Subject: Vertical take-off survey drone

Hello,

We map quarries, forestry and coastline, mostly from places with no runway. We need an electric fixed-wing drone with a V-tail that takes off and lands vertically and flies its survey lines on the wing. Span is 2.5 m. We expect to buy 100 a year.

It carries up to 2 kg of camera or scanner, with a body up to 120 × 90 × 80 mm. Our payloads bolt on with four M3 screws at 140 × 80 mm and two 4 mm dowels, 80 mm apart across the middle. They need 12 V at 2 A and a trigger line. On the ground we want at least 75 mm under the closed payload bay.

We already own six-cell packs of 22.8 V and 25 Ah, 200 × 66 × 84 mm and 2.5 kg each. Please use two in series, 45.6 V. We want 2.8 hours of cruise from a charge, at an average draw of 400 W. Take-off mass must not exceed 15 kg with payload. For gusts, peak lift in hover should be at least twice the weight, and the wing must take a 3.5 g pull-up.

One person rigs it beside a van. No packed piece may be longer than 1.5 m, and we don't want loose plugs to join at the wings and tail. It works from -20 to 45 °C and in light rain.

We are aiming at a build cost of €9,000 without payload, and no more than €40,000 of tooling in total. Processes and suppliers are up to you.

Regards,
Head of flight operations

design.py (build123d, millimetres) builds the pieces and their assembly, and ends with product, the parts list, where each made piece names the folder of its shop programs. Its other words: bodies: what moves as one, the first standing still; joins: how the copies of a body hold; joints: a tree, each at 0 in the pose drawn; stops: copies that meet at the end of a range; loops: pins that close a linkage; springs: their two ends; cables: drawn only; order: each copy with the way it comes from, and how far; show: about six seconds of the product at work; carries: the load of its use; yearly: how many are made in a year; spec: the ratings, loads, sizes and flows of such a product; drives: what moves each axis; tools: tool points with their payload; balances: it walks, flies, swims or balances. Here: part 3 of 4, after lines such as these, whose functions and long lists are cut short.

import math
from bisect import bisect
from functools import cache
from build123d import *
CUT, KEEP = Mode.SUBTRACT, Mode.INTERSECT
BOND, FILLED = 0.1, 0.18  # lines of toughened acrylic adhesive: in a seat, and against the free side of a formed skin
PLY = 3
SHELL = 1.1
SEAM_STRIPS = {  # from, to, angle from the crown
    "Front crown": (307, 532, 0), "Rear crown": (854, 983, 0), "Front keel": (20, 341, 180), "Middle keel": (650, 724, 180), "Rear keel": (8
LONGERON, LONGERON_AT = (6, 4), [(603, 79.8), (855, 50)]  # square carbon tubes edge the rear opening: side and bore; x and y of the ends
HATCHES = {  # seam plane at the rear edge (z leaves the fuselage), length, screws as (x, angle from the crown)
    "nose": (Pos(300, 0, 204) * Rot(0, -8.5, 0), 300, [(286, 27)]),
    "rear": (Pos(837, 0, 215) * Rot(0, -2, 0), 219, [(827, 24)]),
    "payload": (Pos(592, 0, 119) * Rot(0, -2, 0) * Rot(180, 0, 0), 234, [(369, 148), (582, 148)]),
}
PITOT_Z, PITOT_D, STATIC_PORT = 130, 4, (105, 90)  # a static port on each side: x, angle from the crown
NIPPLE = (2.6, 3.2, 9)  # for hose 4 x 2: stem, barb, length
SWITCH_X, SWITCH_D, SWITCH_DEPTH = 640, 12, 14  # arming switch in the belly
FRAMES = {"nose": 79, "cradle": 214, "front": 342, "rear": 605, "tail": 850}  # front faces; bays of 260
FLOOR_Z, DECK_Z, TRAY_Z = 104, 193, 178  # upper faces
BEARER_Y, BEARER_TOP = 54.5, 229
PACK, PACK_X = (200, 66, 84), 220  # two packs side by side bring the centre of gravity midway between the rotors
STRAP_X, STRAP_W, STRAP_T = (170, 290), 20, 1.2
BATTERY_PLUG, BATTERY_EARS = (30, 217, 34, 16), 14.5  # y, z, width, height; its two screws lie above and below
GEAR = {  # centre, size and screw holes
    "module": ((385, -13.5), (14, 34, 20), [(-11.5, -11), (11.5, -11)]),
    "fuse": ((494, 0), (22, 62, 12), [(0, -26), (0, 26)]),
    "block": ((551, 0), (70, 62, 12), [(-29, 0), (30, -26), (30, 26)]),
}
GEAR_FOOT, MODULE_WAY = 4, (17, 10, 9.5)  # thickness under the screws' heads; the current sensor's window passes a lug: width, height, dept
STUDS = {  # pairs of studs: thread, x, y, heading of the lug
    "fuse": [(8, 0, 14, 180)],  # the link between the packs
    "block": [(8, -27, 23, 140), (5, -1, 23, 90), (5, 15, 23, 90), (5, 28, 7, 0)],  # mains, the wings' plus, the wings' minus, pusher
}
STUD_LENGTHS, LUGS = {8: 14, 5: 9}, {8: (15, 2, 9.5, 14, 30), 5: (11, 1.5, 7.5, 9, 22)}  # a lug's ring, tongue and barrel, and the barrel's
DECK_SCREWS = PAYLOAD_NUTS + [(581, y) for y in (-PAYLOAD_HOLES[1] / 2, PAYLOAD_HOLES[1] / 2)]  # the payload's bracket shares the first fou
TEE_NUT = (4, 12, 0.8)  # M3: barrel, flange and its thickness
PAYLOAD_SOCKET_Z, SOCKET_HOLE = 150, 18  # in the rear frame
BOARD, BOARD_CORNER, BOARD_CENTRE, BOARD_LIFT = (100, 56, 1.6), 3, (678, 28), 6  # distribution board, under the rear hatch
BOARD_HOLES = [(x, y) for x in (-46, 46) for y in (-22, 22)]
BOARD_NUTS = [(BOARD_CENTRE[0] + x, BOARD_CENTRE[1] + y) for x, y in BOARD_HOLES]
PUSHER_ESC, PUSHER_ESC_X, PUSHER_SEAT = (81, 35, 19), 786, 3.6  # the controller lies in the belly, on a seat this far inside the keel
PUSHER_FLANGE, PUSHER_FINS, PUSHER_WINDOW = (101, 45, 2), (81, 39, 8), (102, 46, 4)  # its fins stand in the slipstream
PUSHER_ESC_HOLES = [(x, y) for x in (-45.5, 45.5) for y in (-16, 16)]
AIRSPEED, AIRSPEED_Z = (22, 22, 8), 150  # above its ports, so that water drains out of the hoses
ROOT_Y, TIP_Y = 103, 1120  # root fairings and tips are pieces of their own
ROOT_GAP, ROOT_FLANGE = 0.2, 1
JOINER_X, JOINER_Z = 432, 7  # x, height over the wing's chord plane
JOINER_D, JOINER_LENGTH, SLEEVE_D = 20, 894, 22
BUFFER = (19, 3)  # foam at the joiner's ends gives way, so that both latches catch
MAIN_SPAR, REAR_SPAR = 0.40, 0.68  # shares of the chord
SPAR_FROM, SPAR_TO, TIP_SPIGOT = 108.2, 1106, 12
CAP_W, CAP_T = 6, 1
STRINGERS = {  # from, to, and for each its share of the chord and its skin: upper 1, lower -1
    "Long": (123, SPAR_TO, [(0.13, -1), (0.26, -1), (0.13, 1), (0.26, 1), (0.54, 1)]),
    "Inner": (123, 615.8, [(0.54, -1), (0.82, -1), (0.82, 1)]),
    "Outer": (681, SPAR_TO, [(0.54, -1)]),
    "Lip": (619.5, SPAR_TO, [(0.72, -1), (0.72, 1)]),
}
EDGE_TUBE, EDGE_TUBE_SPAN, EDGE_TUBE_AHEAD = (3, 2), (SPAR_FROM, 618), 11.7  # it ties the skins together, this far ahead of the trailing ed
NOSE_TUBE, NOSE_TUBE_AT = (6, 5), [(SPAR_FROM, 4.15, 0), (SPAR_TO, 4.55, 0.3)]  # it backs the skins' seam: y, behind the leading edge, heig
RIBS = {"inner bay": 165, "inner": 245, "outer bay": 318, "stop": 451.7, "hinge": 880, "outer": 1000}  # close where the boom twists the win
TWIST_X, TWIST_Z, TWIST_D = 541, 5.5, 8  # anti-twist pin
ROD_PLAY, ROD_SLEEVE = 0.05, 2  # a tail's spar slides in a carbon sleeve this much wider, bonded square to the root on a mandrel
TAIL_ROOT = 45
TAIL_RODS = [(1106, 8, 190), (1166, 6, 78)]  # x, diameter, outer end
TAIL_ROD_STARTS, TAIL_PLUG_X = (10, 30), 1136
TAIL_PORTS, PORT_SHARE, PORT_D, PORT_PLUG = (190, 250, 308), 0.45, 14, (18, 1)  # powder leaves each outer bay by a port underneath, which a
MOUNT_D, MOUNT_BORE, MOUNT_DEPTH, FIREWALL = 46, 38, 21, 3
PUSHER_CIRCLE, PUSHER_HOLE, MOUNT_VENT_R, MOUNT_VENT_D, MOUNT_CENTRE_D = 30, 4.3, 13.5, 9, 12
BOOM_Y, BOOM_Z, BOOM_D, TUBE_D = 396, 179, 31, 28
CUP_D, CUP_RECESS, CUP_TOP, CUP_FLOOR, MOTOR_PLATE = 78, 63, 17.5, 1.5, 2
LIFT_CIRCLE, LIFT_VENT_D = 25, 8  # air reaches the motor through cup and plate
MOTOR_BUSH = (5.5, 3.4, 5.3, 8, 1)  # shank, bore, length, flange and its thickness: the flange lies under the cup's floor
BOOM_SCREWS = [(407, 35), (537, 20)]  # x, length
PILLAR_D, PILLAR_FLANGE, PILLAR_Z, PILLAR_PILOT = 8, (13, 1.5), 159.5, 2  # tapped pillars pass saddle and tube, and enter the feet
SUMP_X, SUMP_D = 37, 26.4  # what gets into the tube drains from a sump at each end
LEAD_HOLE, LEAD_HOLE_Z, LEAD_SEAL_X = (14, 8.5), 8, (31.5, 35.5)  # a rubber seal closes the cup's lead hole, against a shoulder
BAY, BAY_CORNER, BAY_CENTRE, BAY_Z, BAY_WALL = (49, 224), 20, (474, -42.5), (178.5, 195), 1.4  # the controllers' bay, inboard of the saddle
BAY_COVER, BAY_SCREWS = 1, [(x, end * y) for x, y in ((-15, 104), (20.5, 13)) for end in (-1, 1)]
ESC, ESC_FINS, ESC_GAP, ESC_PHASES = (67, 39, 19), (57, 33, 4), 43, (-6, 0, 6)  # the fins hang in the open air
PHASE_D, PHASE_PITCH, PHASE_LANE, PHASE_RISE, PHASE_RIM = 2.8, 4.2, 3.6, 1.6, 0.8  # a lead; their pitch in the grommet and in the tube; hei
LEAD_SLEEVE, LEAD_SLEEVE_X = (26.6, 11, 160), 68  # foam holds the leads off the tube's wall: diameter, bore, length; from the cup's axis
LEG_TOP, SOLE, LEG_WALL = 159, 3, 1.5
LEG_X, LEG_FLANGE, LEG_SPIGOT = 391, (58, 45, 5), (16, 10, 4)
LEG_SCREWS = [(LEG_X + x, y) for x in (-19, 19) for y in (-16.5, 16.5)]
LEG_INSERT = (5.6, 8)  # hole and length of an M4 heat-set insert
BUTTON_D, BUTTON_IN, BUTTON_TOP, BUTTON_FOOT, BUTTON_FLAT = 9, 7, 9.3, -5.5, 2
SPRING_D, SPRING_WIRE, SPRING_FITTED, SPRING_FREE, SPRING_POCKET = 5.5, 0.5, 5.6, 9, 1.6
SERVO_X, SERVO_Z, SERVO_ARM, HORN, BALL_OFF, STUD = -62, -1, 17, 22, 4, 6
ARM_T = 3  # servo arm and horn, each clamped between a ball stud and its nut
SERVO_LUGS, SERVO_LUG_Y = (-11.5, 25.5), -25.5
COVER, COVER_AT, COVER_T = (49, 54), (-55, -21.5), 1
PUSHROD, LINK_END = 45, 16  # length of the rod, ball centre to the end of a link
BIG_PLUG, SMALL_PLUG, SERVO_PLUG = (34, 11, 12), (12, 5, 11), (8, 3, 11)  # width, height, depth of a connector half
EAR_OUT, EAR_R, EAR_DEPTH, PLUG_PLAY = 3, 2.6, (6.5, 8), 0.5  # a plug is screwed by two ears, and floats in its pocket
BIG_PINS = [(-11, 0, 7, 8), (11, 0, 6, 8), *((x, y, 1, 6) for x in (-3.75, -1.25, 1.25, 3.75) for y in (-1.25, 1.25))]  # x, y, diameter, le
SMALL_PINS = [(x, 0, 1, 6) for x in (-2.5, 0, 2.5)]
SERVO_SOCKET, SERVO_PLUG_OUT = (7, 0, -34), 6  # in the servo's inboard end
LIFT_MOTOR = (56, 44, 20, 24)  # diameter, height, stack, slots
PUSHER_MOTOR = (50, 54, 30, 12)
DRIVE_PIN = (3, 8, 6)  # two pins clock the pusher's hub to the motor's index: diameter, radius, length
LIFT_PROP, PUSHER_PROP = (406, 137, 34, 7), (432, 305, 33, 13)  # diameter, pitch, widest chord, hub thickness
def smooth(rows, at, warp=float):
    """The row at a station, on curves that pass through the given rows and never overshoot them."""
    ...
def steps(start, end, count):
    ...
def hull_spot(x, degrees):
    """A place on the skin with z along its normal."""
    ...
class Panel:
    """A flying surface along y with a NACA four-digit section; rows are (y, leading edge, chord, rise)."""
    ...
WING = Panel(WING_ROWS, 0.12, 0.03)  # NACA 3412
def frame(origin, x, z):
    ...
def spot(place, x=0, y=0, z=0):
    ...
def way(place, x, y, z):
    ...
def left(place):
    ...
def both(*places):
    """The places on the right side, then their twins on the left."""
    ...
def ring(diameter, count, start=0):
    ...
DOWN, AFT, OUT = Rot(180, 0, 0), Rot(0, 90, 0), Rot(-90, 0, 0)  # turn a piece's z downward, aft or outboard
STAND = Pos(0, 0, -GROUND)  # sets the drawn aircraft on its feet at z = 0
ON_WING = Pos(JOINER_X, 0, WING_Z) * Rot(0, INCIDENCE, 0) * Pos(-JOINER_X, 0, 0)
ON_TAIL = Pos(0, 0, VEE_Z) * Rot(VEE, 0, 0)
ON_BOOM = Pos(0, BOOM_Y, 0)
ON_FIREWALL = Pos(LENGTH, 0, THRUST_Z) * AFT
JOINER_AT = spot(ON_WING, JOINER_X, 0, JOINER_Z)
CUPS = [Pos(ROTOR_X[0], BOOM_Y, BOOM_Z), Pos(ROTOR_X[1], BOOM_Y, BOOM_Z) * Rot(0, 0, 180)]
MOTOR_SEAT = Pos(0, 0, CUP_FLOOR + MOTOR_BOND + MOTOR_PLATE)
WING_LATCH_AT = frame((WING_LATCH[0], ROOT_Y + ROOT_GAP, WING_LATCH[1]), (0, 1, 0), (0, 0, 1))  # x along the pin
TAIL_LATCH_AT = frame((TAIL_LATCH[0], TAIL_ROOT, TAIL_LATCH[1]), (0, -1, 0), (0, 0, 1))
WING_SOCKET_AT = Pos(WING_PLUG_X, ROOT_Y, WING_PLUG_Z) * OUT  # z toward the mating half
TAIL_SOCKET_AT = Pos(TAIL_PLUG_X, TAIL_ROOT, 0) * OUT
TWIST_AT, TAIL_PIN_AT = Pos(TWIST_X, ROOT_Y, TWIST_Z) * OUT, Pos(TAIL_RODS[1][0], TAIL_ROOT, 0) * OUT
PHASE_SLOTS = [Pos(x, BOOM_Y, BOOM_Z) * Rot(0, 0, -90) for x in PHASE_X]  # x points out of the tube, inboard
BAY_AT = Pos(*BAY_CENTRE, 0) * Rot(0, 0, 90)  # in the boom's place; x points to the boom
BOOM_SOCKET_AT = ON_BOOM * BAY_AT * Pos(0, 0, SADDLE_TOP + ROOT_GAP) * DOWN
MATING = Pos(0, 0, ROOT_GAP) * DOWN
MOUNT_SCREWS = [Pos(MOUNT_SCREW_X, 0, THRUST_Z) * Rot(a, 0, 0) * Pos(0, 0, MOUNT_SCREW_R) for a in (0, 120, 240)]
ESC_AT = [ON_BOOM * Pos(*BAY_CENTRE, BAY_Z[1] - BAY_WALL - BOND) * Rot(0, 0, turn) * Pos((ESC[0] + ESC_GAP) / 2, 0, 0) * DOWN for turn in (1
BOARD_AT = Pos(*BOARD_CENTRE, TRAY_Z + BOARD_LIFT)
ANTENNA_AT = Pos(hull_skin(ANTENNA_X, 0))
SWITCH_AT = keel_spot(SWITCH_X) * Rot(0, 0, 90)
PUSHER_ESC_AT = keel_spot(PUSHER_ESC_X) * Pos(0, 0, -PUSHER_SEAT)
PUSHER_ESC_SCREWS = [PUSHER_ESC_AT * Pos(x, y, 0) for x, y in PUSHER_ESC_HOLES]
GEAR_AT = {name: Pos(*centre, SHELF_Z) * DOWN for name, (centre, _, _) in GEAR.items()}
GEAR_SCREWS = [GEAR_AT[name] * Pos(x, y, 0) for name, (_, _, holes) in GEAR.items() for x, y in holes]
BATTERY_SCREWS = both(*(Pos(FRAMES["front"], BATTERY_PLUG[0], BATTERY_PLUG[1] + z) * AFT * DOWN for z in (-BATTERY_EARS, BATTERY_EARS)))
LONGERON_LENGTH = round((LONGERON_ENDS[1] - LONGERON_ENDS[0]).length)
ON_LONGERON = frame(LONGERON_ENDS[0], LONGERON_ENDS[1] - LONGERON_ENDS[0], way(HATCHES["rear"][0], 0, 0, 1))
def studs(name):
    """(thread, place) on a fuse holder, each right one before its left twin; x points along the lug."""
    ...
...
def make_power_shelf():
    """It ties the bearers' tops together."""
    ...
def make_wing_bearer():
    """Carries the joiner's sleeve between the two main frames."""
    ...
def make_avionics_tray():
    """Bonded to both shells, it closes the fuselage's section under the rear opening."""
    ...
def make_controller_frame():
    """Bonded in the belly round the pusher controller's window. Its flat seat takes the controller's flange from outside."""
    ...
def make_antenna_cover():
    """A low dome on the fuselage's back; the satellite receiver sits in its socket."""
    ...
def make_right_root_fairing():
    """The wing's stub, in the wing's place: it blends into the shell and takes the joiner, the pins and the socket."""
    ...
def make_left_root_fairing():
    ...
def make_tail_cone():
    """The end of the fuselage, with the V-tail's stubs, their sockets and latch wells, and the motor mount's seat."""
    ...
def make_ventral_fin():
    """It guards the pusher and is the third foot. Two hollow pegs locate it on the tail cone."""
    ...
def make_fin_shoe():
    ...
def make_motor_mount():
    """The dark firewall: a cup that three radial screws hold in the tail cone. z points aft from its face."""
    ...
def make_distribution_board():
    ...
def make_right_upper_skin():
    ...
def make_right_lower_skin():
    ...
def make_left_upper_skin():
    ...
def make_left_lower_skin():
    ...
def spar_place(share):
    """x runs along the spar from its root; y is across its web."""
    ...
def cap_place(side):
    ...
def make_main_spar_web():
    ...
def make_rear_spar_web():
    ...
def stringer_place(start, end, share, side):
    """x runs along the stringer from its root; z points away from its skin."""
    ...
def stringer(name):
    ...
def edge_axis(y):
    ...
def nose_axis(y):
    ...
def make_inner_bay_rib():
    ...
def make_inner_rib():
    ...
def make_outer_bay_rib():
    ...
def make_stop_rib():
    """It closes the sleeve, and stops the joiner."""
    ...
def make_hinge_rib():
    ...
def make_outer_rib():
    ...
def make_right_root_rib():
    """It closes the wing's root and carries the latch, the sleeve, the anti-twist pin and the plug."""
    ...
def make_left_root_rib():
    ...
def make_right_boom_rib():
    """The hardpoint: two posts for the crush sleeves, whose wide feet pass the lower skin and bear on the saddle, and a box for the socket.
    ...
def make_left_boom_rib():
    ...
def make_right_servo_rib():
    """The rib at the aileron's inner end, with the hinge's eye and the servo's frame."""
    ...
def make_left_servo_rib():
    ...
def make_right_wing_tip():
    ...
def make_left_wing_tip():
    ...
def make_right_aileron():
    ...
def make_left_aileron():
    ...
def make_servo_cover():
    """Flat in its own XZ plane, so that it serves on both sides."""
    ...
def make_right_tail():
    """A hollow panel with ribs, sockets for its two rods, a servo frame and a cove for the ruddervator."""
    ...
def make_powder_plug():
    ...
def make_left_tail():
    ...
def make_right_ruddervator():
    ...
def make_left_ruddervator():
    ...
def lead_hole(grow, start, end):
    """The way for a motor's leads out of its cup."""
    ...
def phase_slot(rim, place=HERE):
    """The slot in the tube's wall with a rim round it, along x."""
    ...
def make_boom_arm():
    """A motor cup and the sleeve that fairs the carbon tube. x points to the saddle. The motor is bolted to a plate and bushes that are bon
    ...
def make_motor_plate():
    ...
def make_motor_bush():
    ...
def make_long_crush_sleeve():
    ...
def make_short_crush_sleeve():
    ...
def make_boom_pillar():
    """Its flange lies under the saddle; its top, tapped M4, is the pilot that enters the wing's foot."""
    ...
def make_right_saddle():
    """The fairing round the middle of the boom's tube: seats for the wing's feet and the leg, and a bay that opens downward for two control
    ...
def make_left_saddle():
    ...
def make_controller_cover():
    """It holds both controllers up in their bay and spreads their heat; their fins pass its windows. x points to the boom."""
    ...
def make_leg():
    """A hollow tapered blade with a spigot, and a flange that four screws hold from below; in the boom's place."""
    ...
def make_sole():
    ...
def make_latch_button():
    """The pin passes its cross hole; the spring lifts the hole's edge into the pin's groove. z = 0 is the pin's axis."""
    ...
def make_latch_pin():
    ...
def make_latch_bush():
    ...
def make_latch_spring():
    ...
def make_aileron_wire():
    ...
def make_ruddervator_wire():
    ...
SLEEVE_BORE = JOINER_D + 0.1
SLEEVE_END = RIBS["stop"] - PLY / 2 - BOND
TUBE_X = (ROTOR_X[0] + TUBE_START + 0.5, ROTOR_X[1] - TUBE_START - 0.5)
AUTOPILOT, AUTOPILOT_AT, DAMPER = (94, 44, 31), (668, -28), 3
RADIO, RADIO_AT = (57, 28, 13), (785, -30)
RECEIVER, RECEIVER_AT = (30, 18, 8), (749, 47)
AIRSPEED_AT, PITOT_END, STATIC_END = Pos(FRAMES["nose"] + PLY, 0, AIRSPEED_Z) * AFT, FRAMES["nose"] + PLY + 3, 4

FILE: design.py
AIRSPEED_NIPPLES = [Pos(-7, 0, AIRSPEED[2]), *both(Pos(-7, AIRSPEED[1] / 2, AIRSPEED[2] / 2) * OUT)]  # pitot, right and left static
COMPASS, COMPASS_Y = (20, 16, 6), 850  # behind the right wing's main spar, 450 from the nearest power lead
COMPASS_AT = ON_WING * frame(WING.middle(COMPASS_Y, MAIN_SPAR), way(spar_place(MAIN_SPAR), 1, 0, 0), way(spar_place(MAIN_SPAR), 0, -1, 0)) * Pos(0, 0, PLY / 2 + BOND)
PAYLOAD_SOCKET_AT = Pos(FRAMES["rear"] + PLY, 0, PAYLOAD_SOCKET_Z) * AFT


def cap_screw(d, length):
    """ISO 4762."""
    head = {3: 5.5, 4: 7}[d] / 2
    with BuildPart() as screw:
        add(turned([(0, -length), (0.39 * d, -length), (d / 2, 0.12 * d - length), (d / 2, 0), (head, 0), (head, 0.9 * d), (0.9 * head, d), (0, d)]))
        with BuildSketch(Plane.XY.offset(d)):
            RegularPolygon({3: 2.5, 4: 3}[d] / 2, 6, major_radius=False)
        extrude(amount=-0.55 * d, mode=CUT)
    return screw.part


def button_screw(d, length):
    """ISO 7380."""
    with BuildPart() as screw:
        with BuildSketch(Plane.XZ):
            with BuildLine():
                Polyline((0.39 * d, 0.55 * d), (0, 0.55 * d), (0, -length), (0.39 * d, -length), (d / 2, 0.12 * d - length), (d / 2, 0), (0.95 * d, 0), (0.95 * d, 0.08 * d))
                RadiusArc((0.95 * d, 0.08 * d), (0.39 * d, 0.55 * d), -1.1 * d)
            make_face()
        revolve(axis=Axis.Z)
        with BuildSketch(Plane.XY.offset(0.55 * d)):
            RegularPolygon({3: 2, 4: 2.5}[d] / 2, 6, major_radius=False)
        extrude(amount=-0.33 * d, mode=CUT)
    return screw.part


def make_boom_tube():
    """Bought drilled and slotted, along x. Turned over, it serves on the left."""
    with BuildPart() as boom_tube:
        add(rod(TUBE_D, TUBE_D - 2, TUBE_X[1] - TUBE_X[0]).moved(Pos(TUBE_X[0], 0, 0) * AFT))
        add([peg(PILLAR_D + 2 * BOND, -TUBE_D, TUBE_D, Pos(x, 0, 0)) for x, _ in BOOM_SCREWS], mode=CUT)
        add([phase_slot(0, Pos(0, -BOOM_Y, -BOOM_Z) * at) for at in PHASE_SLOTS], mode=CUT)
    return boom_tube.part

def make_phase_grommet():
    """An oval grommet whose membrane is pierced for three leads, as it lies in the tube's wall."""
    wall = lambda outer, inner: peg(outer, -20, 20, OUT).cut(peg(inner, -20, 20, OUT))
    with BuildPart() as grommet:
        add(phase_slot(PHASE_RIM) & wall(TUBE_D + 2, TUBE_D - 4))
        add(wall(TUBE_D, TUBE_D - 2).cut(phase_slot(0.1)), mode=CUT)
        add([peg(PHASE_D, 0, 20, Pos(0, k * PHASE_PITCH, PHASE_RISE) * AFT) for k in (-1, 0, 1)], mode=CUT)
    return grommet.part


def make_lead_seal():
    """In the arm's place, at its free size."""
    with BuildPart() as seal:
        add(lead_hole(0.3, *LEAD_SEAL_X))
        add([peg(PHASE_D, 0, SUMP_X, Pos(0, k * PHASE_LANE, LEAD_HOLE_Z) * AFT) for k in (-1, 0, 1)], mode=CUT)
    return seal.part


def make_lead_sleeve():
    """Along x, at its free size. Its slit lies underneath, and lets water run to the sump."""
    diameter, bore, length = LEAD_SLEEVE
    with BuildPart() as sleeve:
        with BuildSketch(Plane.YZ):
            Circle(diameter / 2)
            Circle(bore / 2, mode=CUT)
            Rectangle(2, diameter, align=(Align.CENTER, Align.MAX), mode=CUT)
        extrude(amount=length)
    return sleeve.part


def make_servo_screw():
    """Thread-forming, 2.2 x 6.5."""
    with BuildPart() as screw:
        add(turned([(0, -6.5), (0.2, -6.5), (1.1, -4.74), (1.1, 0), (2.1, 0), (2.1, 1.06), (1.4, 1.83), (0, 1.83)]))
        add([bar((-1.1, 1.1), (-0.25, 0.25), (0.9, 2), Rot(0, 0, a)) for a in (0, 90)], mode=CUT)
    return screw.part


def hex_nut(d, flats, height, collar=0):
    """ISO 4032, or with a nylon collar ISO 7040."""
    with BuildPart() as nut:
        with BuildSketch():
            RegularPolygon(flats / 2, 6, major_radius=False)
        extrude(amount=height)
        if collar:
            add(peg(0.92 * flats, height, height + collar))
        add(peg(d, -1, height + collar + 1), mode=CUT)
    return nut.part


def insert(d, hole, length):
    """A heat-set insert, drawn at the size of its hole."""
    with BuildPart() as bush:
        with BuildSketch():
            Circle(hole / 2)
            Circle(d / 2, mode=CUT)
        extrude(amount=-length)
    return bush.part


def make_tee_nut():
    """Its flange lies on z = 0; the prongs are left off."""
    barrel, flange, thickness = TEE_NUT
    return turned([(1.5, -PLY), (barrel / 2, -PLY), (barrel / 2, 0), (flange / 2, 0), (flange / 2, thickness), (1.5, thickness)])


def case(size, corner=2):
    """A boxed unit that stands on z = 0."""
    with BuildPart() as box:
        Box(*size, align=(Align.CENTER, Align.CENTER, Align.MIN))
        fillet(box.edges().filter_by(Axis.Z), corner)
    return box.part


def make_pusher_controller():
    """Its case lies inside the seat z = 0, and its flange and fins outside. Its leads plug into the case's top."""
    length, width, height = PUSHER_FINS
    with BuildPart() as box:
        add(case(PUSHER_ESC).moved(Pos(0, 0, -PUSHER_ESC[2])))
        with BuildSketch():
            RectangleRounded(*PUSHER_FLANGE[:2], PUSHER_WINDOW[2])
            with Locations(PUSHER_ESC_HOLES):
                Circle(1.7, mode=CUT)
        extrude(amount=PUSHER_FLANGE[2])
        with BuildSketch(Plane.XY.offset(PUSHER_FLANGE[2])):
            with GridLocations(0, (width - 1.2) / 9, 1, 10):
                Rectangle(length, 1.2)
        extrude(amount=height)
    return box.part


def make_power_module():
    """The link between the packs passes its current sensor's window. It stands on z = 0, on a foot with two holes."""
    _, size, holes = GEAR["module"]
    width, height, depth = MODULE_WAY
    with BuildPart() as module:
        add([case(size), case((size[0] + 18, size[1], GEAR_FOOT))])
        add(pad(height, width, 3, -size[0], size[0], Pos(0, 0, depth) * AFT), mode=CUT)
        add([peg(3.4, -1, GEAR_FOOT + 1, Pos(x, y, 0)) for x, y in holes], mode=CUT)
    return module.part


def fuse_holder(name, lid):
    """A base on z = 0 with its studs and sunk screw holes. lid: the middle, length and width of what covers the fuses."""
    _, size, holes = GEAR[name]
    with BuildPart() as holder:
        add([case(size), pad(*lid[1:], 2, 0, size[2] + 10, Pos(lid[0], 0, 0))])
        add([peg(d, 0, STUD_LENGTHS[d], at) for d, at in studs(name)])
        add([room for x, y in holes for room in (peg(3.4, -1, size[2], Pos(x, y, 0)), peg(6.5, GEAR_FOOT, size[2], Pos(x, y, 0)))], mode=CUT)
    return holder.part


def lug(d):
    """A tubular ring terminal that is crimped on its lead; it lies on z = 0."""
    ring_d, tongue_t, barrel, start, end = LUGS[d]
    with BuildPart() as terminal:
        with BuildSketch():
            Circle(ring_d / 2)
            Polygon((0, -ring_d / 2), (start + 2, -barrel / 3), (start + 2, barrel / 3), (0, ring_d / 2), align=None)
            Circle(d / 2 + 0.2, mode=CUT)
        extrude(amount=tongue_t)
        add(peg(barrel - 0.2, start, end, Pos(0, 0, barrel / 2) * AFT))
    return terminal.part


def make_lift_controller():
    """Its fins stand above its case; the motor's three bullet plugs go into its end."""
    length, width, height = ESC_FINS
    with BuildPart() as box:
        add(case((*ESC[:2], ESC[2] - height)))
        with BuildSketch(Plane.XY.offset(ESC[2] - height)):
            with GridLocations(0, (width - 1.5) / 7, 1, 8):
                Rectangle(length, 1.5)
        extrude(amount=height)
        add([peg(3.5, -1, 1, Pos(ESC[0] / 2, y, 9) * AFT) for y in ESC_PHASES], mode=CUT)
    return box.part


def make_autopilot():
    """A sensor cube on its carrier, with three sockets at each end."""
    length, width, height = AUTOPILOT
    with BuildPart() as unit:
        add(case((length, width, 17), 3))
        add(pad(38, 38, 3, 17, height))
        with BuildSketch(Plane.XY.offset(17)):
            with GridLocations(64, 13, 2, 3):
                Rectangle(12, 5)
        extrude(amount=-4, mode=CUT)
    return unit.part


def stator(motor, circle, screw):
    """Base with its tapped holes and windows, bearing tube, and the slotted, wound stack."""
    diameter, height, stack, slots = motor
    with BuildPart() as fixed:
        with BuildSketch():
            Circle(diameter / 2 - 4)
            with PolarLocations(circle / 2, 4, 45):
                Circle(screw / 2, mode=CUT)
            with PolarLocations(MOUNT_VENT_R, 4):
                Circle(MOUNT_VENT_D / 2, mode=CUT)
        extrude(amount=6)
        with BuildSketch(Plane.XY.offset(11)):
            Circle(diameter / 2 - 4)
            with PolarLocations(diameter / 2 - 7, slots):
                Rectangle(8, 1.6, mode=CUT)
        extrude(amount=stack)
        add(peg(diameter - 13, 8.5, stack + 13.5))
        add(peg(16, 6, height - 9))
        add([peg(6.06, -1, height), peg(13, 5, height - 14)], mode=CUT)  # a plain seat for the ball bearing at each end
    return fixed.part


def rotor(motor):
    """Magnet can, spoked bell, propeller seat and shaft."""
    diameter, height, _, _ = motor
    radius = diameter / 2
    with BuildPart() as bell:
        add(turned([(0, 0.5), (3, 0.5), (3, height - 8.5), (radius - 3.5, height - 8.5), (radius - 3.5, 7), (radius, 7), (radius, height - 8),
                    (radius - 3, height - 5), (11, height - 4), (10, height), (0, height)]))
        with BuildSketch(Plane.XY.offset(height)):
            with PolarLocations(radius - 9.5, 6, 30):
                RectangleRounded(8, 12, 3)
        extrude(amount=-9, mode=CUT)
    return bell.part


def make_lift_rotor():
    height = LIFT_MOTOR[1]
    with BuildPart() as bell:
        add(rotor(LIFT_MOTOR))
        add(peg(3.95, height, height + 4))
        add([peg(3, height - 7, height, Pos(0, y, 0)) for y in (-6, 6)], mode=CUT)
    return bell.part


def make_pusher_rotor():
    height = PUSHER_MOTOR[1]
    with BuildPart() as bell:
        add(rotor(PUSHER_MOTOR))
        add(peg(8, height, height + 26))  # M8
        add([peg(DRIVE_PIN[0], height, height + DRIVE_PIN[2], Pos(x, 0, 0)) for x in plus_minus(DRIVE_PIN[1])])
    return bell.part


def propeller(size, hand, holes):
    """Two blades along x that blow downward when turned about +z (hand 1) or about -z (hand -1)."""
    diameter, pitch, chord, hub = size
    plan = [(0.03, 0.42, 0.40), (0.12, 0.55, 0.24), (0.24, 0.92, 0.12), (0.38, 1, 0.09), (0.6, 0.86, 0.08), (0.8, 0.62, 0.08), (0.93, 0.42, 0.09), (1, 0.2, 0.14)]
    sections = []
    for share in steps(plan[0][0], 1, 13):
        radius = share * diameter / 2
        width, thickness = smooth(plan, share)
        angle = math.degrees(math.atan(pitch / (2 * math.pi * max(radius, 0.11 * diameter)))) * min(max(share - 0.05, 0) / 0.17, 1)
        blade = Panel([(y, -0.45 * width * chord, width * chord, 0) for y in (0, 1)], min(thickness, 0.9 * hub / (width * chord)), 0.02, 0.5)
        sections.append(blade.section(0).moved(Pos(radius, 0, hub / 2 - 0.2) * Rot(angle, 0, 0) * Rot(0, 0, -90)))
    blade = Solid.make_loft(sections)
    with BuildPart() as screw:
        add(peg(24, 0, hub))
        add([blade, blade.moved(Rot(0, 0, 180))])
        add([peg(d, -1, hub + 1, Pos(0, y, 0)) for y, d in holes], mode=CUT)
    return screw.part if hand > 0 else mirrored(screw.part)


def make_servo_case():
    """A 10 mm wing servo with flat lugs; z is its shaft, with 0 in the middle of the arm."""
    with BuildPart() as servo:
        add(bar((-8, 22), (-5, 5), (-34, -4)))
        add(peg(9, -4, -2))
        with BuildSketch(Plane.XZ):
            with Locations((7, SERVO_LUG_Y + BALL_OFF + ARM_T / 2)):
                RectangleRounded(42, 9, 1)
            with Locations([(x, SERVO_LUG_Y + BALL_OFF + ARM_T / 2) for x in SERVO_LUGS]):
                Circle(1.2, mode=CUT)
        extrude(amount=1, both=True)
        add(peg(5.06, -9.2, 0), mode=CUT)
        add(make_servo_plug().moved(Pos(SERVO_SOCKET)), mode=CUT)
    return servo.part


def make_servo_plug():
    return Part() + keyed(SERVO_PLUG, 0, -SERVO_PLUG_OUT, SERVO_PLUG[2] - SERVO_PLUG_OUT)


def make_servo_arm():
    with BuildPart() as arm:
        with BuildSketch():
            Circle(4)
            Polygon((0, -4), (SERVO_ARM, -2.6), (SERVO_ARM, 2.6), (0, 4), align=None)
            with Locations((SERVO_ARM, 0)):
                Circle(2.6)
                Circle(1.05, mode=CUT)
        extrude(amount=ARM_T / 2, both=True)
        add(peg(5, -9, 0))  # splined shaft
    return arm.part


def make_ball_stud():
    with BuildPart() as stud:
        Sphere(2.4)
        add([peg(2.6, 1 - BALL_OFF, -1), peg(2, -BALL_OFF - STUD, -BALL_OFF)])
        with BuildSketch(Plane.XY.offset(-BALL_OFF)):
            RegularPolygon(2, 6, major_radius=False)
        extrude(amount=1.4)
    return stud.part


def make_ball_link():
    with BuildPart() as link:
        add([peg(7.6, -1.4, 1.4), peg(4.4, 4.5, LINK_END, AFT), bar((2, 5), (-1.8, 1.8), (-1.4, 1.4))])
        Sphere(2.43, mode=CUT)
        add(peg(2, 6.5, LINK_END + 1, AFT), mode=CUT)
    return link.part


def socket_half(size, pins, screwed=False):
    """A flanged socket whose face is z = 0, with a funnel at each contact."""
    width, height, depth = size
    with BuildPart() as half:
        add([keyed(size, 0, -depth, 0), bar(plus_minus(0.65 * width), plus_minus(height / 2), (-1, 0))])
        if screwed:
            add([peg(2.4, -2, 1, at) for at in ear_places(size, HERE, 0)], mode=CUT)
        for x, y, d, length in pins:
            add([peg(d + 0.06, -length - 0.5, 0, Pos(x, y, 0)), funnel(d + 0.06, 0.5, 0.8, Pos(x, y, 0))], mode=CUT)
    return half.part


def plug_half(size, pins):
    """A plug with coned pins. Its ears ride on shouldered bushes with 0.5 of float, which are drawn as one with it."""
    with BuildPart() as half:
        add([keyed(size, 0, -size[2], 0), ears(size, 0, -EAR_DEPTH[1], -EAR_DEPTH[0])])
        add([peg(2.4, -3, 3, at) for at in ear_places(size, HERE, EAR_DEPTH[0])], mode=CUT)
        for x, y, d, length in pins:
            add([peg(d, 0, length - 1, Pos(x, y, 0)), Solid.make_cone(d / 2, max(d / 2 - 1, 0.15), 1, Plane((x, y, length - 1)))])
    return half.part


def make_battery_connector():
    """A panel socket with the pack's plug in it; x = 0 is the frame's front face."""
    _, _, width, height = BATTERY_PLUG
    with BuildPart() as pair:
        add(bar((-22, 10), plus_minus(width / 2), plus_minus(height / 2)))
        add(bar((-2, 0), plus_minus(width / 2 + 4), plus_minus(height / 2 + 1)))
        add(pad(2 * BATTERY_EARS + 9, 9, 4, -GEAR_FOOT, 0, AFT))
        add([peg(3.4, -GEAR_FOOT, 0, Pos(0, 0, z) * AFT) for z in plus_minus(BATTERY_EARS)], mode=CUT)
    return pair.part


def make_strap():
    with BuildPart() as strap:
        with BuildSketch(Plane.YZ):
            with Locations((0, (PACK[2] - PLY) / 2)):
                RectangleRounded(2 * (PACK[1] + 0.25 + STRAP_T), PACK[2] + PLY + 2 * STRAP_T, STRAP_T)
                Rectangle(2 * (PACK[1] + 0.25), PACK[2] + PLY, mode=CUT)
        extrude(amount=STRAP_W / 2, both=True)
    return strap.part


def panel_unit(diameter, below):
    """A round switch or socket whose bezel lies on z = 0."""
    radius = diameter / 2
    return turned([(0, -below), (radius, -below), (radius, 0), (radius + 2, 0), (radius + 2, 2), (radius - 2, 2), (radius - 2, 4), (0, 4)])


def make_grommet():
    """It lines the firewall's lowest vent, which the pusher's leads pass."""
    radius = MOUNT_VENT_D / 2
    return turned([(radius - 1, -1), (radius + 0.8, -1), (radius + 0.8, 0), (radius, 0), (radius, FIREWALL), (radius - 1, FIREWALL)])


def nipple(root, sense=1):
    """The (radius, z) corners of a barbed hose nipple."""
    stem, barb, length = NIPPLE
    return [(radius, root + sense * z) for radius, z in ((stem / 2, 0), (stem / 2, length - 4), (barb / 2, length - 4), (stem / 2 - 0.2, length))]


def make_pitot():
    return turned([(0.8, -0.6), (2.4, -0.6), (3.2, 0.1), (PITOT_D / 2, 0.1), (PITOT_D / 2, PITOT_END), *nipple(PITOT_END), (0.8, PITOT_END + NIPPLE[2])])


def make_static_port():
    return turned([(0.5, 0.6), (2.8, 0.6), (3.5, 0.1), (PITOT_D / 2, 0.1), (PITOT_D / 2, -STATIC_END), *nipple(-STATIC_END, -1), (0.5, -STATIC_END - NIPPLE[2])])


def make_airspeed_sensor():
    stub = turned([(0.8, 0), *nipple(0), (0.8, NIPPLE[2])])
    with BuildPart() as sensor:
        add([case(AIRSPEED, 1), *(stub.moved(at) for at in AIRSPEED_NIPPLES)])
    return sensor.part


# ================================================================ assembly
SIDES = ("Right", "Left")
CONTROLS = [(ON_WING, AILERON), (ON_TAIL, RUDDER)]
LATCHES = both(ON_WING * WING_LATCH_AT, ON_TAIL * TAIL_LATCH_AT)  # right wing, right tail, left wing, left tail
LIFT_MOTORS = both(*(cup * MOTOR_SEAT for cup in CUPS))  # right front, right rear, left front, left rear
LIFT_HANDS = (1, -1, -1, 1)  # diagonal rotors turn the same way
PROP_SEAT = Pos(0, 0, LIFT_MOTOR[1])
PUSHER_PROP_AT = ON_FIREWALL * Pos(0, 0, PUSHER_MOTOR[1] + PUSHER_PROP[3])  # it is parked level, clear of the ground
HATCH_SCREWS = [at for name in HATCHES for at in hatch_screws(name)]
BOARD_SCREWS = [BOARD_AT * Pos(x, y, 0) for x, y in BOARD_HOLES]
MOTOR_SCREWS = [motor * at * Pos(0, 0, -MOTOR_PLATE - MOTOR_BUSH[2]) * DOWN for motor in LIFT_MOTORS for at in ring(LIFT_CIRCLE, 4, 45)]
PLUG_SCREWS = both(*ear_places(BIG_PLUG, ON_WING * WING_SOCKET_AT * MATING, EAR_DEPTH[0]),  # two each at the wing's root, in the boom and at the tail's root
                   *(at * DOWN for at in ear_places(BIG_PLUG, BOOM_SOCKET_AT * MATING, EAR_DEPTH[1])),
                   *ear_places(SMALL_PLUG, ON_TAIL * TAIL_SOCKET_AT * MATING, EAR_DEPTH[0]))
LEG_SEATS = both(*(ON_BOOM * Pos(*at, LEG_TOP) * DOWN for at in LEG_SCREWS))
COVER_SEAT = ON_BOOM * BAY_AT * Pos(0, 0, BAY_Z[0])
STATIC_PORTS = both(hull_spot(*STATIC_PORT))
TERMINALS = {d: [GEAR_AT[name] * at for name in STUDS for size, at in studs(name) if size == d] for d in LUGS}
MAIN_LUGS, BRANCH_LUGS = [at * Pos(0, 0, LUGS[8][1]) * DOWN for at in TERMINALS[8]], TERMINALS[5]  # the main ones lie barrel up, to pass the rails
SOCKET_SCREWS = both(*ear_places(BIG_PLUG, ON_WING * WING_SOCKET_AT, 0))
POWDER_PLUGS = both(*(ON_TAIL * tail_port(y) * Pos(0, 0, -PORT_PLUG[1]) for y in TAIL_PORTS))
TEE_NUTS = {  # their hosts, and their places
    **{f"Deck rail-{n}": [Pos(x, y, DECK_Z + PLY) for x, y in DECK_SCREWS if y * hand > 0] for n, hand in ((1, 1), (2, -1))},
    "Avionics tray-1": [Pos(*at, TRAY_Z - PLY) * DOWN for at in BOARD_NUTS],
    "Power shelf-1": [at * Pos(0, 0, -PLY) * DOWN for at in GEAR_SCREWS],
    "Front frame-1": [at * Pos(0, 0, -PLY) * DOWN for at in BATTERY_SCREWS],
}


def controls(place_of):
    """One or more places for each control surface: right aileron, right ruddervator, left aileron, left ruddervator."""
    return both(*(panel * at for panel, control in CONTROLS for at in place_of(control)))


def stringers(name):
    start, end, places = STRINGERS[name]
    return both(*(ON_WING * stringer_place(start, end, *place) for place in places))


def copies(piece, places):
    return [STAND * place * piece for place in places]


if __name__ == "__main__":
    right_aileron = ON_WING * AILERON.drooped * DIAGONAL.inverse()
    lift_holes = [(0, 4), (-6, 3.2), (6, 3.2)]
    nose_root, nose_tip = nose_axis(SPAR_FROM), nose_axis(SPAR_TO)
    edge_root, edge_tip = map(edge_axis, EDGE_TUBE_SPAN)
    tail_rods = [both(ON_TAIL * Pos(x, start, 0) * OUT) for (x, _, _), start in zip(TAIL_RODS, TAIL_ROD_STARTS)]
    pusher_holes = [(0, 8.05), *((y, DRIVE_PIN[0] + 0.1) for y in plus_minus(DRIVE_PIN[1]))]
    assembly = Compound(children=[
        STAND * make_right_shell(),  # Right shell-1
        STAND * make_left_shell(),  # Left shell-1
        STAND * seam_strip("Front crown"),  # Front crown strip-1
        STAND * seam_strip("Rear crown"),  # Rear crown strip-1
        STAND * seam_strip("Front keel"),  # Front keel strip-1
        STAND * seam_strip("Middle keel"),  # Middle keel strip-1
        STAND * seam_strip("Rear keel"),  # Rear keel strip-1
        STAND * HATCHES["nose"][0] * make_nose_hatch(),  # Nose hatch-1
        STAND * HATCHES["rear"][0] * make_rear_hatch(),  # Rear hatch-1
        STAND * HATCHES["payload"][0] * make_payload_cover(),  # Payload cover-1
        STAND * make_nose_coaming(),  # Nose coaming-1
        STAND * make_rear_coaming(),  # Rear coaming-1
        STAND * make_payload_coaming(),  # Payload coaming-1
        STAND * make_hatch_gasket(),  # Hatch gasket-1
        *copies(square_tube(*LONGERON, LONGERON_LENGTH), both(ON_LONGERON)),  # Longeron
        STAND * make_nose_tongue(),  # Nose tongue-1
        STAND * make_rear_tongue(),  # Rear tongue-1
        *copies(button_screw(3, 6), HATCH_SCREWS),  # Hatch screw, patch lock
        *copies(insert(3, 4, 5), [at * Pos(0, 0, -SHELL - 0.1) for at in HATCH_SCREWS]),  # Hatch insert
        STAND * make_nose_frame(),  # Nose frame-1
        STAND * make_cradle_frame(),  # Cradle frame-1
        STAND * make_front_frame(),  # Front frame-1
        STAND * make_rear_frame(),  # Rear frame-1
        STAND * make_tail_frame(),  # Tail frame-1
        STAND * make_battery_floor(),  # Battery floor-1
        STAND * make_wing_deck(),  # Wing deck-1
        *copies(make_wing_bearer(), both(Pos(0, BEARER_Y + PLY / 2, 0))),  # Wing bearer
        *copies(make_deck_rail(), both(Pos(0, BEARER_Y, DECK_Z + PLY / 2) * OUT * DOWN)),  # Deck rail
        *copies(button_screw(3, 8), [Pos(*at, DECK_Z - PLY) * DOWN for at in DECK_SCREWS]),  # Deck screw, patch lock
        STAND * make_power_shelf(),  # Power shelf-1
        STAND * make_avionics_tray(),  # Avionics tray-1
        STAND * make_controller_frame(),  # Controller frame-1
        STAND * ANTENNA_AT * make_antenna_cover(),  # Antenna cover-1
        STAND * ON_WING * make_right_root_fairing(),  # Right root fairing-1
        STAND * ON_WING * make_left_root_fairing(),  # Left root fairing-1
        STAND * make_tail_cone(),  # Tail cone-1
        STAND * make_ventral_fin(),  # Ventral fin-1
        STAND * make_fin_shoe(),  # Fin shoe-1
        STAND * Pos(JOINER_AT) * Pos(0, -ROOT_Y, 0) * OUT * sleeve_tube(SLEEVE_D, SLEEVE_BORE, 2 * ROOT_Y),  # Centre sleeve-1
        STAND * Pos(JOINER_AT) * Pos(0, -JOINER_LENGTH / 2, 0) * OUT * rod(JOINER_D, JOINER_D - 4, JOINER_LENGTH, 1),  # Joiner-1
        *copies(slot_sleeve(TWIST_D), both(ON_WING * TWIST_AT)),  # Anti-twist sleeve
        *copies(sleeve_tube(TAIL_RODS[0][1] + ROD_SLEEVE, TAIL_RODS[0][1] + ROD_PLAY, TAIL_ROOT - TAIL_ROD_STARTS[0]), tail_rods[0]),  # Tail spar sleeve
        *copies(slot_sleeve(TAIL_RODS[1][1]), both(ON_TAIL * TAIL_PIN_AT)),  # Tail pin sleeve
        STAND * ON_FIREWALL * make_motor_mount(),  # Motor mount-1
        STAND * ON_FIREWALL * Pos(MOUNT_VENT_R, 0, -FIREWALL) * make_grommet(),  # Grommet-1
        *copies(button_screw(3, 6), MOUNT_SCREWS),  # Mount screw, thread lock
        STAND * ON_FIREWALL * stator(PUSHER_MOTOR, PUSHER_CIRCLE, 4),  # Pusher stator-1
        STAND * ON_FIREWALL * make_pusher_rotor(),  # Pusher rotor-1
        *copies(cap_screw(4, 8), [ON_FIREWALL * at * Pos(0, 0, -FIREWALL) * DOWN for at in ring(PUSHER_CIRCLE, 4, 45)]),  # Pusher screw, thread lock
        STAND * PUSHER_PROP_AT * Rot(0, 0, 90) * DOWN * propeller(PUSHER_PROP, 1, pusher_holes),  # Pusher propeller-1
        STAND * PUSHER_PROP_AT * tube(16, 8.4, 1.6),  # Propeller washer-1
        STAND * PUSHER_PROP_AT * Pos(0, 0, 1.6) * hex_nut(8, 13, 6.8, collar=2.4),  # Propeller nut-1
        *copies(case(PACK, 4), both(Pos(PACK_X, PACK[1] / 2 + 0.25, FLOOR_Z))),  # Battery
        *copies(make_strap(), [Pos(x, 0, FLOOR_Z) for x in STRAP_X]),  # Battery strap
        *copies(make_battery_connector(), both(Pos(FRAMES["front"], *BATTERY_PLUG[:2]))),  # Battery connector
        STAND * GEAR_AT["module"] * make_power_module(),  # Power module-1
        STAND * GEAR_AT["fuse"] * fuse_holder("fuse", (0, 20, 8)),  # Main fuse-1
        STAND * GEAR_AT["block"] * fuse_holder("block", (4, 32, 24)),  # Fuse block-1
        *copies(button_screw(3, 8), [at * Pos(0, 0, GEAR_FOOT) for at in GEAR_SCREWS + BATTERY_SCREWS]),  # Harness screw, thread lock
        *copies(lug(8), MAIN_LUGS),  # Main lug
        *copies(lug(5), BRANCH_LUGS),  # Branch lug
        *copies(hex_nut(8, 13, 6.8, collar=2.4), [at * Pos(0, 0, LUGS[8][1]) for at in TERMINALS[8]]),  # Main nut
        *copies(hex_nut(5, 8, 4.7, collar=1.5), [at * Pos(0, 0, LUGS[5][1]) for at in TERMINALS[5]]),  # Branch nut
        *copies(make_tee_nut(), [at for places in TEE_NUTS.values() for at in places]),  # Tee nut
        STAND * BOARD_AT * make_distribution_board(),  # Distribution board-1
        *copies(tube(6, 3.2, BOARD_LIFT), [at * Pos(0, 0, -BOARD_LIFT) for at in BOARD_SCREWS]),  # Board spacer
        *copies(button_screw(3, 12), [at * Pos(0, 0, BOARD[2]) for at in BOARD_SCREWS]),  # Board screw, thread lock
        STAND * Pos(*AUTOPILOT_AT, TRAY_Z) * case((AUTOPILOT[0] - 6, AUTOPILOT[1] - 4, DAMPER)),  # Damping pad-1
        STAND * Pos(*AUTOPILOT_AT, TRAY_Z + DAMPER) * make_autopilot(),  # Autopilot-1
        STAND * PUSHER_ESC_AT * make_pusher_controller(),  # Pusher controller-1
        *copies(insert(3, 4, 5), PUSHER_ESC_SCREWS),  # Controller insert
        *copies(button_screw(3, 6), [at * Pos(0, 0, PUSHER_FLANGE[2]) for at in PUSHER_ESC_SCREWS]),  # Controller screw, thread lock
        STAND * Pos(*RADIO_AT, TRAY_Z) * case(RADIO),  # Telemetry radio-1
        STAND * Pos(*RECEIVER_AT, TRAY_Z) * case(RECEIVER),  # Control receiver-1
        STAND * COMPASS_AT * case(COMPASS),  # Compass-1
        STAND * ANTENNA_AT * Pos(0, 0, -10) * tube(32.8, 0, 11 - BOND),  # Satellite receiver-1
        STAND * AIRSPEED_AT * make_airspeed_sensor(),  # Airspeed sensor-1
        STAND * Pos(0, 0, PITOT_Z) * AFT * make_pitot(),  # Pitot-1
        *copies(make_static_port(), STATIC_PORTS),  # Static port
        STAND * SWITCH_AT * panel_unit(SWITCH_D, SWITCH_DEPTH),  # Arming switch-1
        STAND * PAYLOAD_SOCKET_AT * panel_unit(SOCKET_HOLE - 2 * BOND, PLY),  # Payload socket-1
        STAND * ON_WING * make_right_upper_skin(),  # Right upper skin-1
        STAND * ON_WING * make_right_lower_skin(),  # Right lower skin-1
        STAND * ON_WING * make_left_upper_skin(),  # Left upper skin-1
        STAND * ON_WING * make_left_lower_skin(),  # Left lower skin-1
        STAND * ON_WING * make_right_root_rib(),  # Right root rib-1
        STAND * ON_WING * make_left_root_rib(),  # Left root rib-1
        STAND * ON_WING * make_right_boom_rib(),  # Right boom rib-1
        STAND * ON_WING * make_left_boom_rib(),  # Left boom rib-1
        STAND * ON_WING * make_right_servo_rib(),  # Right servo rib-1
        STAND * ON_WING * make_left_servo_rib(),  # Left servo rib-1
        STAND * ON_WING * make_right_wing_tip(),  # Right wing tip-1
        STAND * ON_WING * make_left_wing_tip(),  # Left wing tip-1
        *copies(make_inner_bay_rib(), both(ON_WING * Pos(0, RIBS["inner bay"], 0))),  # Inner bay rib

        *copies(make_inner_rib(), both(ON_WING * Pos(0, RIBS["inner"], 0))),  # Inner rib
        *copies(make_outer_bay_rib(), both(ON_WING * Pos(0, RIBS["outer bay"], 0))),  # Outer bay rib
        *copies(make_stop_rib(), both(ON_WING * Pos(0, RIBS["stop"], 0))),  # Stop rib
        *copies(make_hinge_rib(), both(ON_WING * Pos(0, RIBS["hinge"], 0))),  # Hinge rib
        *copies(make_outer_rib(), both(ON_WING * Pos(0, RIBS["outer"], 0))),  # Outer rib
        *copies(make_main_spar_web(), both(ON_WING * spar_place(MAIN_SPAR))),  # Main spar web
        *copies(make_rear_spar_web(), both(ON_WING * spar_place(REAR_SPAR))),  # Rear spar web
        *copies(Part() + bar((0.1, SPAR_TO - SPAR_FROM), plus_minus(CAP_W / 2), plus_minus(CAP_T / 2)), both(ON_WING * cap_place(-1), ON_WING * cap_place(1))),  # Spar cap
        *copies(stringer("Long"), stringers("Long")),  # Long stringer
        *copies(stringer("Inner"), stringers("Inner")),  # Inner stringer
        *copies(stringer("Outer"), stringers("Outer")),  # Outer stringer
        *copies(stringer("Lip"), stringers("Lip")),  # Lip stringer
        *copies(tube(*EDGE_TUBE, round((edge_tip - edge_root).length)), both(ON_WING * Location(Plane(edge_root, z_dir=edge_tip - edge_root)))),  # Edge tube
        *copies(tube(*NOSE_TUBE, SPAR_TO - SPAR_FROM), both(ON_WING * Location(Plane(nose_root + Vector(0, 0.2, 0), z_dir=nose_tip - nose_root)))),  # Nose tube
        *copies(sleeve_tube(SLEEVE_D, SLEEVE_BORE, SLEEVE_END - ROOT_Y - ROOT_GAP), both(ON_WING * Pos(JOINER_X, ROOT_Y + ROOT_GAP, JOINER_Z) * OUT)),  # Wing sleeve
        *copies(tube(BUFFER[0], 0, BUFFER[1]), both(ON_WING * Pos(JOINER_X, RIBS["stop"] - PLY / 2 - BUFFER[1], JOINER_Z) * OUT)),  # Joiner buffer
        *copies(rod(TWIST_D, 0, 36, 0.8), both(ON_WING * Pos(TWIST_X, ROOT_Y - 14, TWIST_Z) * OUT)),  # Anti-twist pin
        STAND * right_aileron * make_right_aileron(),  # Right aileron-1
        STAND * left(right_aileron) * make_left_aileron(),  # Left aileron-1
        *copies(make_aileron_wire(), both(ON_WING * AILERON.wire(AILERON_WIRE[0]))),  # Aileron wire
        STAND * ON_TAIL * make_right_tail(),  # Right tail-1
        STAND * left(ON_TAIL) * make_left_tail(),  # Left tail-1
        STAND * ON_TAIL * make_right_ruddervator(),  # Right ruddervator-1
        STAND * left(ON_TAIL) * make_left_ruddervator(),  # Left ruddervator-1
        *copies(make_ruddervator_wire(), both(ON_TAIL * RUDDER.wire(RUDDER_WIRE[0]))),  # Ruddervator wire
        *copies(rod(TAIL_RODS[0][1], 5, TAIL_RODS[0][2] - TAIL_ROD_STARTS[0]), tail_rods[0]),  # Tail spar
        *copies(rod(TAIL_RODS[1][1], 0, TAIL_RODS[1][2] - TAIL_ROD_STARTS[1]), tail_rods[1]),  # Tail pin
        *copies(make_powder_plug(), POWDER_PLUGS),  # Powder plug
        *copies(make_latch_button(), [at * Pos(BUTTON_IN, 0, 0) for at in LATCHES]),  # Latch button
        *copies(make_latch_spring(), [at * Pos(BUTTON_IN, 0, BUTTON_FOOT + SPRING_POCKET - SPRING_FITTED) for at in LATCHES]),  # Latch spring
        *copies(make_latch_bush(), [at * AFT for at in LATCHES]),  # Latch bush
        *copies(make_latch_pin(), [at * AFT for at in LATCHES]),  # Latch pin
        *copies(socket_half(BIG_PLUG, BIG_PINS, screwed=True), both(ON_WING * WING_SOCKET_AT, BOOM_SOCKET_AT)),  # Power socket
        *copies(plug_half(BIG_PLUG, BIG_PINS), both(ON_WING * WING_SOCKET_AT * MATING, BOOM_SOCKET_AT * MATING)),  # Power plug
        *copies(socket_half(SMALL_PLUG, SMALL_PINS), both(ON_TAIL * TAIL_SOCKET_AT)),  # Tail socket
        *copies(plug_half(SMALL_PLUG, SMALL_PINS), both(ON_TAIL * TAIL_SOCKET_AT * MATING)),  # Tail plug
        *copies(make_servo_screw(), PLUG_SCREWS),  # Plug screw
        *copies(make_servo_screw(), SOCKET_SCREWS),  # Socket screw
        *copies(make_servo_case(), controls(lambda c: [c.servo])),  # Servo
        *copies(make_servo_plug(), controls(lambda c: [c.servo * Pos(SERVO_SOCKET)])),  # Servo plug
        *copies(make_servo_arm(), controls(lambda c: [c.output])),  # Servo arm
        *copies(make_servo_cover(), controls(lambda c: [c.seat * Pos(0, 0, -COVER_T / 2) * OUT])),  # Servo cover
        *copies(make_servo_screw(), controls(lambda c: c.lug_screws + c.cover_screws)),  # Servo screw
        *copies(make_ball_stud(), controls(lambda c: c.links)),  # Ball stud
        *copies(make_ball_link(), controls(lambda c: c.links)),  # Ball link
        *copies(Part() + peg(2, -PUSHROD, 0), controls(lambda c: [c.rod])),  # Pushrod
        *copies(hex_nut(2, 4, 1.6), controls(lambda c: [at * Pos(LINK_END, 0, 0) * AFT for at in c.links])),  # Pushrod nut
        *copies(hex_nut(2, 4, 1.6), controls(lambda c: [at * Pos(0, 0, -BALL_OFF - ARM_T) * DOWN for at in c.links])),  # Stud nut, thread lock
        STAND * ON_BOOM * make_right_saddle(),  # Right saddle-1
        STAND * left(ON_BOOM) * make_left_saddle(),  # Left saddle-1
        *copies(make_boom_arm(), both(*CUPS)),  # Boom arm
        *copies(make_boom_tube(), [Pos(0, BOOM_Y, BOOM_Z), Pos(0, -BOOM_Y, BOOM_Z) * DOWN]),  # Boom tube
        *copies(make_phase_grommet(), both(*PHASE_SLOTS)),  # Phase grommet
        *copies(make_lead_sleeve(), both(*(cup * Pos(LEAD_SLEEVE_X, 0, 0) for cup in CUPS))),  # Lead sleeve
        *copies(make_lead_seal(), both(*CUPS)),  # Lead seal
        *copies(make_boom_pillar(), both(*(Pos(x, BOOM_Y, PILLAR_Z) for x, _ in BOOM_SCREWS))),  # Boom pillar
        *copies(make_leg(), both(ON_BOOM)),  # Leg
        *copies(make_sole(), both(ON_BOOM)),  # Sole
        *copies(cap_screw(4, 12), [at * Pos(0, 0, LEG_FLANGE[2] + 0.8) for at in LEG_SEATS]),  # Leg screw, thread lock
        *copies(tube(9, 4.3, 0.8), [at * Pos(0, 0, LEG_FLANGE[2]) for at in LEG_SEATS]),  # Leg washer
        *copies(insert(4, *LEG_INSERT), LEG_SEATS),  # Boom insert
        *copies(make_long_crush_sleeve(), both(boom_screw_seat(*BOOM_SCREWS[0]))),  # Long crush sleeve
        *copies(make_short_crush_sleeve(), both(boom_screw_seat(*BOOM_SCREWS[1]))),  # Short crush sleeve
        *copies(button_screw(4, BOOM_SCREWS[0][1]), both(boom_screw_seat(*BOOM_SCREWS[0]))),  # Long boom screw, patch lock
        *copies(button_screw(4, BOOM_SCREWS[1][1]), both(boom_screw_seat(*BOOM_SCREWS[1]))),  # Short boom screw, patch lock
        *copies(make_lift_controller(), both(*ESC_AT)),  # Lift controller
        *copies(make_controller_cover(), both(COVER_SEAT)),  # Controller cover
        *copies(make_servo_screw(), both(*(COVER_SEAT * Pos(*at, -BAY_COVER) * DOWN for at in BAY_SCREWS))),  # Cover screw
        *copies(make_motor_plate(), LIFT_MOTORS),  # Motor plate
        *copies(stator(LIFT_MOTOR, LIFT_CIRCLE, 3), LIFT_MOTORS),  # Lift stator
        *copies(make_lift_rotor(), LIFT_MOTORS),  # Lift rotor
        *copies(make_motor_bush(), MOTOR_SCREWS),  # Motor bush
        *copies(cap_screw(3, 12), MOTOR_SCREWS),  # Motor screw, thread lock
        *copies(propeller(LIFT_PROP, 1, lift_holes), [at * PROP_SEAT for at, hand in zip(LIFT_MOTORS, LIFT_HANDS) if hand > 0]),  # Propeller CCW
        *copies(propeller(LIFT_PROP, -1, lift_holes), [at * PROP_SEAT for at, hand in zip(LIFT_MOTORS, LIFT_HANDS) if hand < 0]),  # Propeller CW
        *copies(cap_screw(3, 12), [at * PROP_SEAT * Pos(0, y, LIFT_PROP[3]) for at in LIFT_MOTORS for y in (-6, 6)]),  # Propeller screw, thread lock
    ])


# ================================================================ the product
GREY = "#d3d9e0 paint"


def made(material, finish, *names):
    return {name: {"folder": name.lower().replace(" ", "_").replace("-", "_"), "material": material, "finish": finish} for name in names}


def handed(*names):
    return [f"{side} {name}" for name in names for side in SIDES]


def unit(name, grams, finish="black plastic", **more):
    return {"bought": name, "grams": grams, "finish": finish, **more}


def carbon(name, grams):
    return unit("carbon fibre " + name, grams, "#1e1f22 plastic", material="carbon fibre")


def tapped(d, pitch, places, start, end, male=False):
    return [{"male": male, "d": d, "pitch": pitch, "from": list(spot(at, z=start)), "to": list(spot(at, z=end))} for at in places]


def stud_threads(name):
    return [thread for d, at in studs(name) for thread in tapped(d, {8: 1.25, 5: 0.8}[d], [at], 0, STUD_LENGTHS[d], male=True)]


LIFT = "brushless outrunner motor 5020, 260 rpm/V, 12S, 55 A, 2500 W, sensorless"
PUSHER = "brushless outrunner motor 4130, 230 rpm/V, 12S, 60 A, 2500 W, with an index sensor and two drive pins"
SERVO = "wing servo 10 mm, 7.4 V, 0.8 N m, metal gears 300:1, with potentiometer and a socket for its lead"
LINK = "M2 ball link with its ball stud"
CONTACTS = "keyed, sprung gold contacts of 7 and 6 mm (120 A, 200 A at peak) and eight for signals"
PIECES = {
    **made("ASA", GREY, *handed("shell", "upper skin", "lower skin"), "Nose hatch", "Rear hatch", "Payload cover", "Servo cover", "Powder plug"),
    **made("PA12", GREY, *handed("root fairing", "wing tip", "aileron", "tail", "ruddervator", "saddle"), "Tail cone", "Ventral fin", "Fin shoe",
           "Antenna cover", "Boom arm", "Leg"),
    **made("PA12", "#9aa0a8 plastic", *handed("root rib", "boom rib", "servo rib"), "Nose coaming", "Rear coaming", "Payload coaming", "Nose tongue", "Rear tongue",
           "Controller frame"),
    **made("plywood", "plywood", "Nose frame", "Cradle frame", "Front frame", "Rear frame", "Tail frame", "Battery floor", "Wing deck", "Wing bearer",
           "Deck rail", "Power shelf", "Avionics tray", *(f"{name.capitalize()} rib" for name in RIBS), "Main spar web", "Rear spar web"),
    **made("aluminium 6061-T6", "black anodised aluminium", "Motor mount", "Latch button"),
    **made("aluminium 6061-T6", "anodised aluminium", "Motor plate", "Latch bush", "Motor bush", "Boom pillar", "Long crush sleeve", "Short crush sleeve",
           "Controller cover"),
    **made("stainless steel 303", "stainless steel", "Latch pin"),
    **made("stainless steel 304", "stainless steel", "Latch spring", "Aileron wire", "Ruddervator wire"),
    **made("rubber EPDM", "black rubber", "Sole"),
    **made("FR4", "green", "Distribution board"),
    "Joiner": carbon("tube 20 x 16 x 894", 157), "Centre sleeve": carbon("tube 22 x 20.1 x 206", 20),
    "Wing sleeve": carbon("tube 22 x 20.1 x 347, wrapped at 45 degrees", 34),
    "Joiner buffer": unit("self-adhesive foam disc 19 x 3", 0.1, "black foam", material="foam"),
    "Spar cap": carbon("strip 6 x 1 x 998", 9), "Anti-twist pin": carbon("rod 8 x 36", 3),
    "Tail spar": carbon("tube 8 x 5 x 180", 9), "Tail pin": carbon("rod 6 x 48", 2.1),
    "Tail spar sleeve": carbon("tube 10 x 8.05 x 35", 1.5), "Anti-twist sleeve": carbon("rectangular tube 12 x 10, 10 x 8.1 inside, 10 long", 0.6),
    "Tail pin sleeve": carbon("rectangular tube 10 x 8, 8 x 6.1 inside, 10 long", 0.5),
    **{f"{name} stringer": carbon(f"square tube 3 x 3, bore 2, {end - start:g} long", round(0.0091 * (end - start), 1)) for name, (start, end, _) in STRINGERS.items()},
    "Longeron": carbon(f"square tube 6 x 6, bore 4, {LONGERON_LENGTH} long", 9.2), "Edge tube": carbon("tube 3 x 2 x 510", 3.1),
    "Nose tube": carbon("tube 6 x 5 x 998", 13), "Boom tube": carbon("tube 28 x 26 x 678, drilled and slotted", 89.4),
    "Hatch gasket": unit("self-adhesive soft EPDM foam tape 4 x 3", 1, "black foam", material="foam"),
    "Phase grommet": unit("oval membrane grommet for a 16 x 10 slot in a 1 mm wall", 0.7, "black rubber", material="rubber EPDM"),
    "Lead seal": unit("three-lead sealing insert for a 14 x 8.5 hole", 0.5, "black rubber", material="rubber EPDM"),
    "Lead sleeve": unit("slit closed-cell foam tube 26.6 x 11 x 160", 2.5, "black foam", material="foam"),
    **{f"{name} strip": unit(f"glass fibre strip 20 x 0.5 x {end - start}", round(0.0185 * (end - start), 1), "#c9cdb8 plastic", material="glass fibre", flexible=True)
       for name, (start, end, _) in SEAM_STRIPS.items()},
    "Lift stator": unit(LIFT, 150, "#3a3c40 paint", threads=tapped(3, 0.5, ring(LIFT_CIRCLE, 4, 45), 0, 6)),
    "Lift rotor": unit(LIFT, 100, "#3a3c40 paint", threads=tapped(3, 0.5, ring(12, 2, 90), LIFT_MOTOR[1], LIFT_MOTOR[1] - 7)),
    "Pusher stator": unit(PUSHER, 245, "#3a3c40 paint", threads=tapped(4, 0.7, ring(PUSHER_CIRCLE, 4, 45), 0, 6)),
    "Pusher rotor": unit(PUSHER, 165, "#3a3c40 paint", threads=tapped(8, 1.25, [HERE], PUSHER_MOTOR[1] + 10, PUSHER_MOTOR[1] + 26, male=True)),
    "Propeller CCW": carbon("propeller 16 x 5.4 CCW", 28), "Propeller CW": carbon("propeller 16 x 5.4 CW", 28),
    "Pusher propeller": carbon("propeller 17 x 12, clockwise from behind, drilled for two drive pins", 68),
    "Lift controller": unit("brushless speed controller 60 A, 12S, finned, with bullet sockets", 73),
    "Pusher controller": unit("brushless speed controller 115 A, 14S, with propeller parking and a current limit, on a finned flange", 150),
    "Servo": unit(SERVO, 25), "Servo arm": unit(SERVO, 3), "Servo plug": unit("keyed 3-pin plug of a servo lead, 5 A", 0.4),
    "Ball stud": unit(LINK, 0.7, "stainless steel", threads=tapped(2, 0.4, [HERE], -BALL_OFF, -BALL_OFF - STUD, male=True)),
    "Ball link": unit(LINK, 0.4, threads=tapped(2, 0.4, [AFT], LINK_END, 6.5)),
    "Pushrod": {"bought": f"ROD M2x{PUSHROD}", "finish": "stainless steel"},
    "Power socket": unit("blind-mate socket, " + CONTACTS, 15), "Power plug": unit("floating blind-mate plug, " + CONTACTS, 17),
    "Tail socket": unit("3-pin blind-mate socket, keyed, 5 A", 1), "Tail plug": unit("3-pin floating blind-mate plug, keyed, 5 A", 1.5),
    "Battery": unit("lithium-polymer battery pack 6S HV, 22.8 V 25 Ah, 570 Wh, with protection board and thermistor", 2500, "#2b4a7a plastic"),
    "Battery strap": unit("hook-and-loop strap 20 wide with a non-slip face", 9, "black fabric", material="fabric", flexible=True),
    "Battery connector": unit("anti-spark plug and panel socket with 10 mm pins, 180 A, 350 A at peak", 60),
    "Main fuse": unit("MRBF fuse 300 A 58 V in its holder, with two M8 studs", 70, threads=stud_threads("fuse")),
    "Fuse block": unit("fuse block with 300 A bus bars, M8 and M5 studs and a lid: 70 V MIDI fuses of 100, 100 and 70 A, two blade fuses of 5 A", 110,
                       threads=stud_threads("block")),
    "Main lug": unit("tinned copper tube lug, 6 AWG, M8, with heat-shrink", 8, "tin", material="copper"),
    "Branch lug": unit("tinned copper tube lug, 10 to 8 AWG, M5, with heat-shrink", 3.5, "tin", material="copper"),
    "Tee nut": unit("pronged tee nut M3", 1, "stainless steel", material="stainless steel 304", threads=tapped(3, 0.5, [HERE], -PLY, TEE_NUT[2])),
    "Power module": unit("power module with through-hole Hall current sensor (200 A, 400 A at peak) and 5.3 V 3 A regulator, 14S", 45),
    "Autopilot": unit("autopilot with inertial sensors and barometer, 5.3 V 3 W", 75, "#e06a1e plastic"),
    "Damping pad": unit("self-adhesive damping foam 3 mm", 3, "black foam", material="foam"),
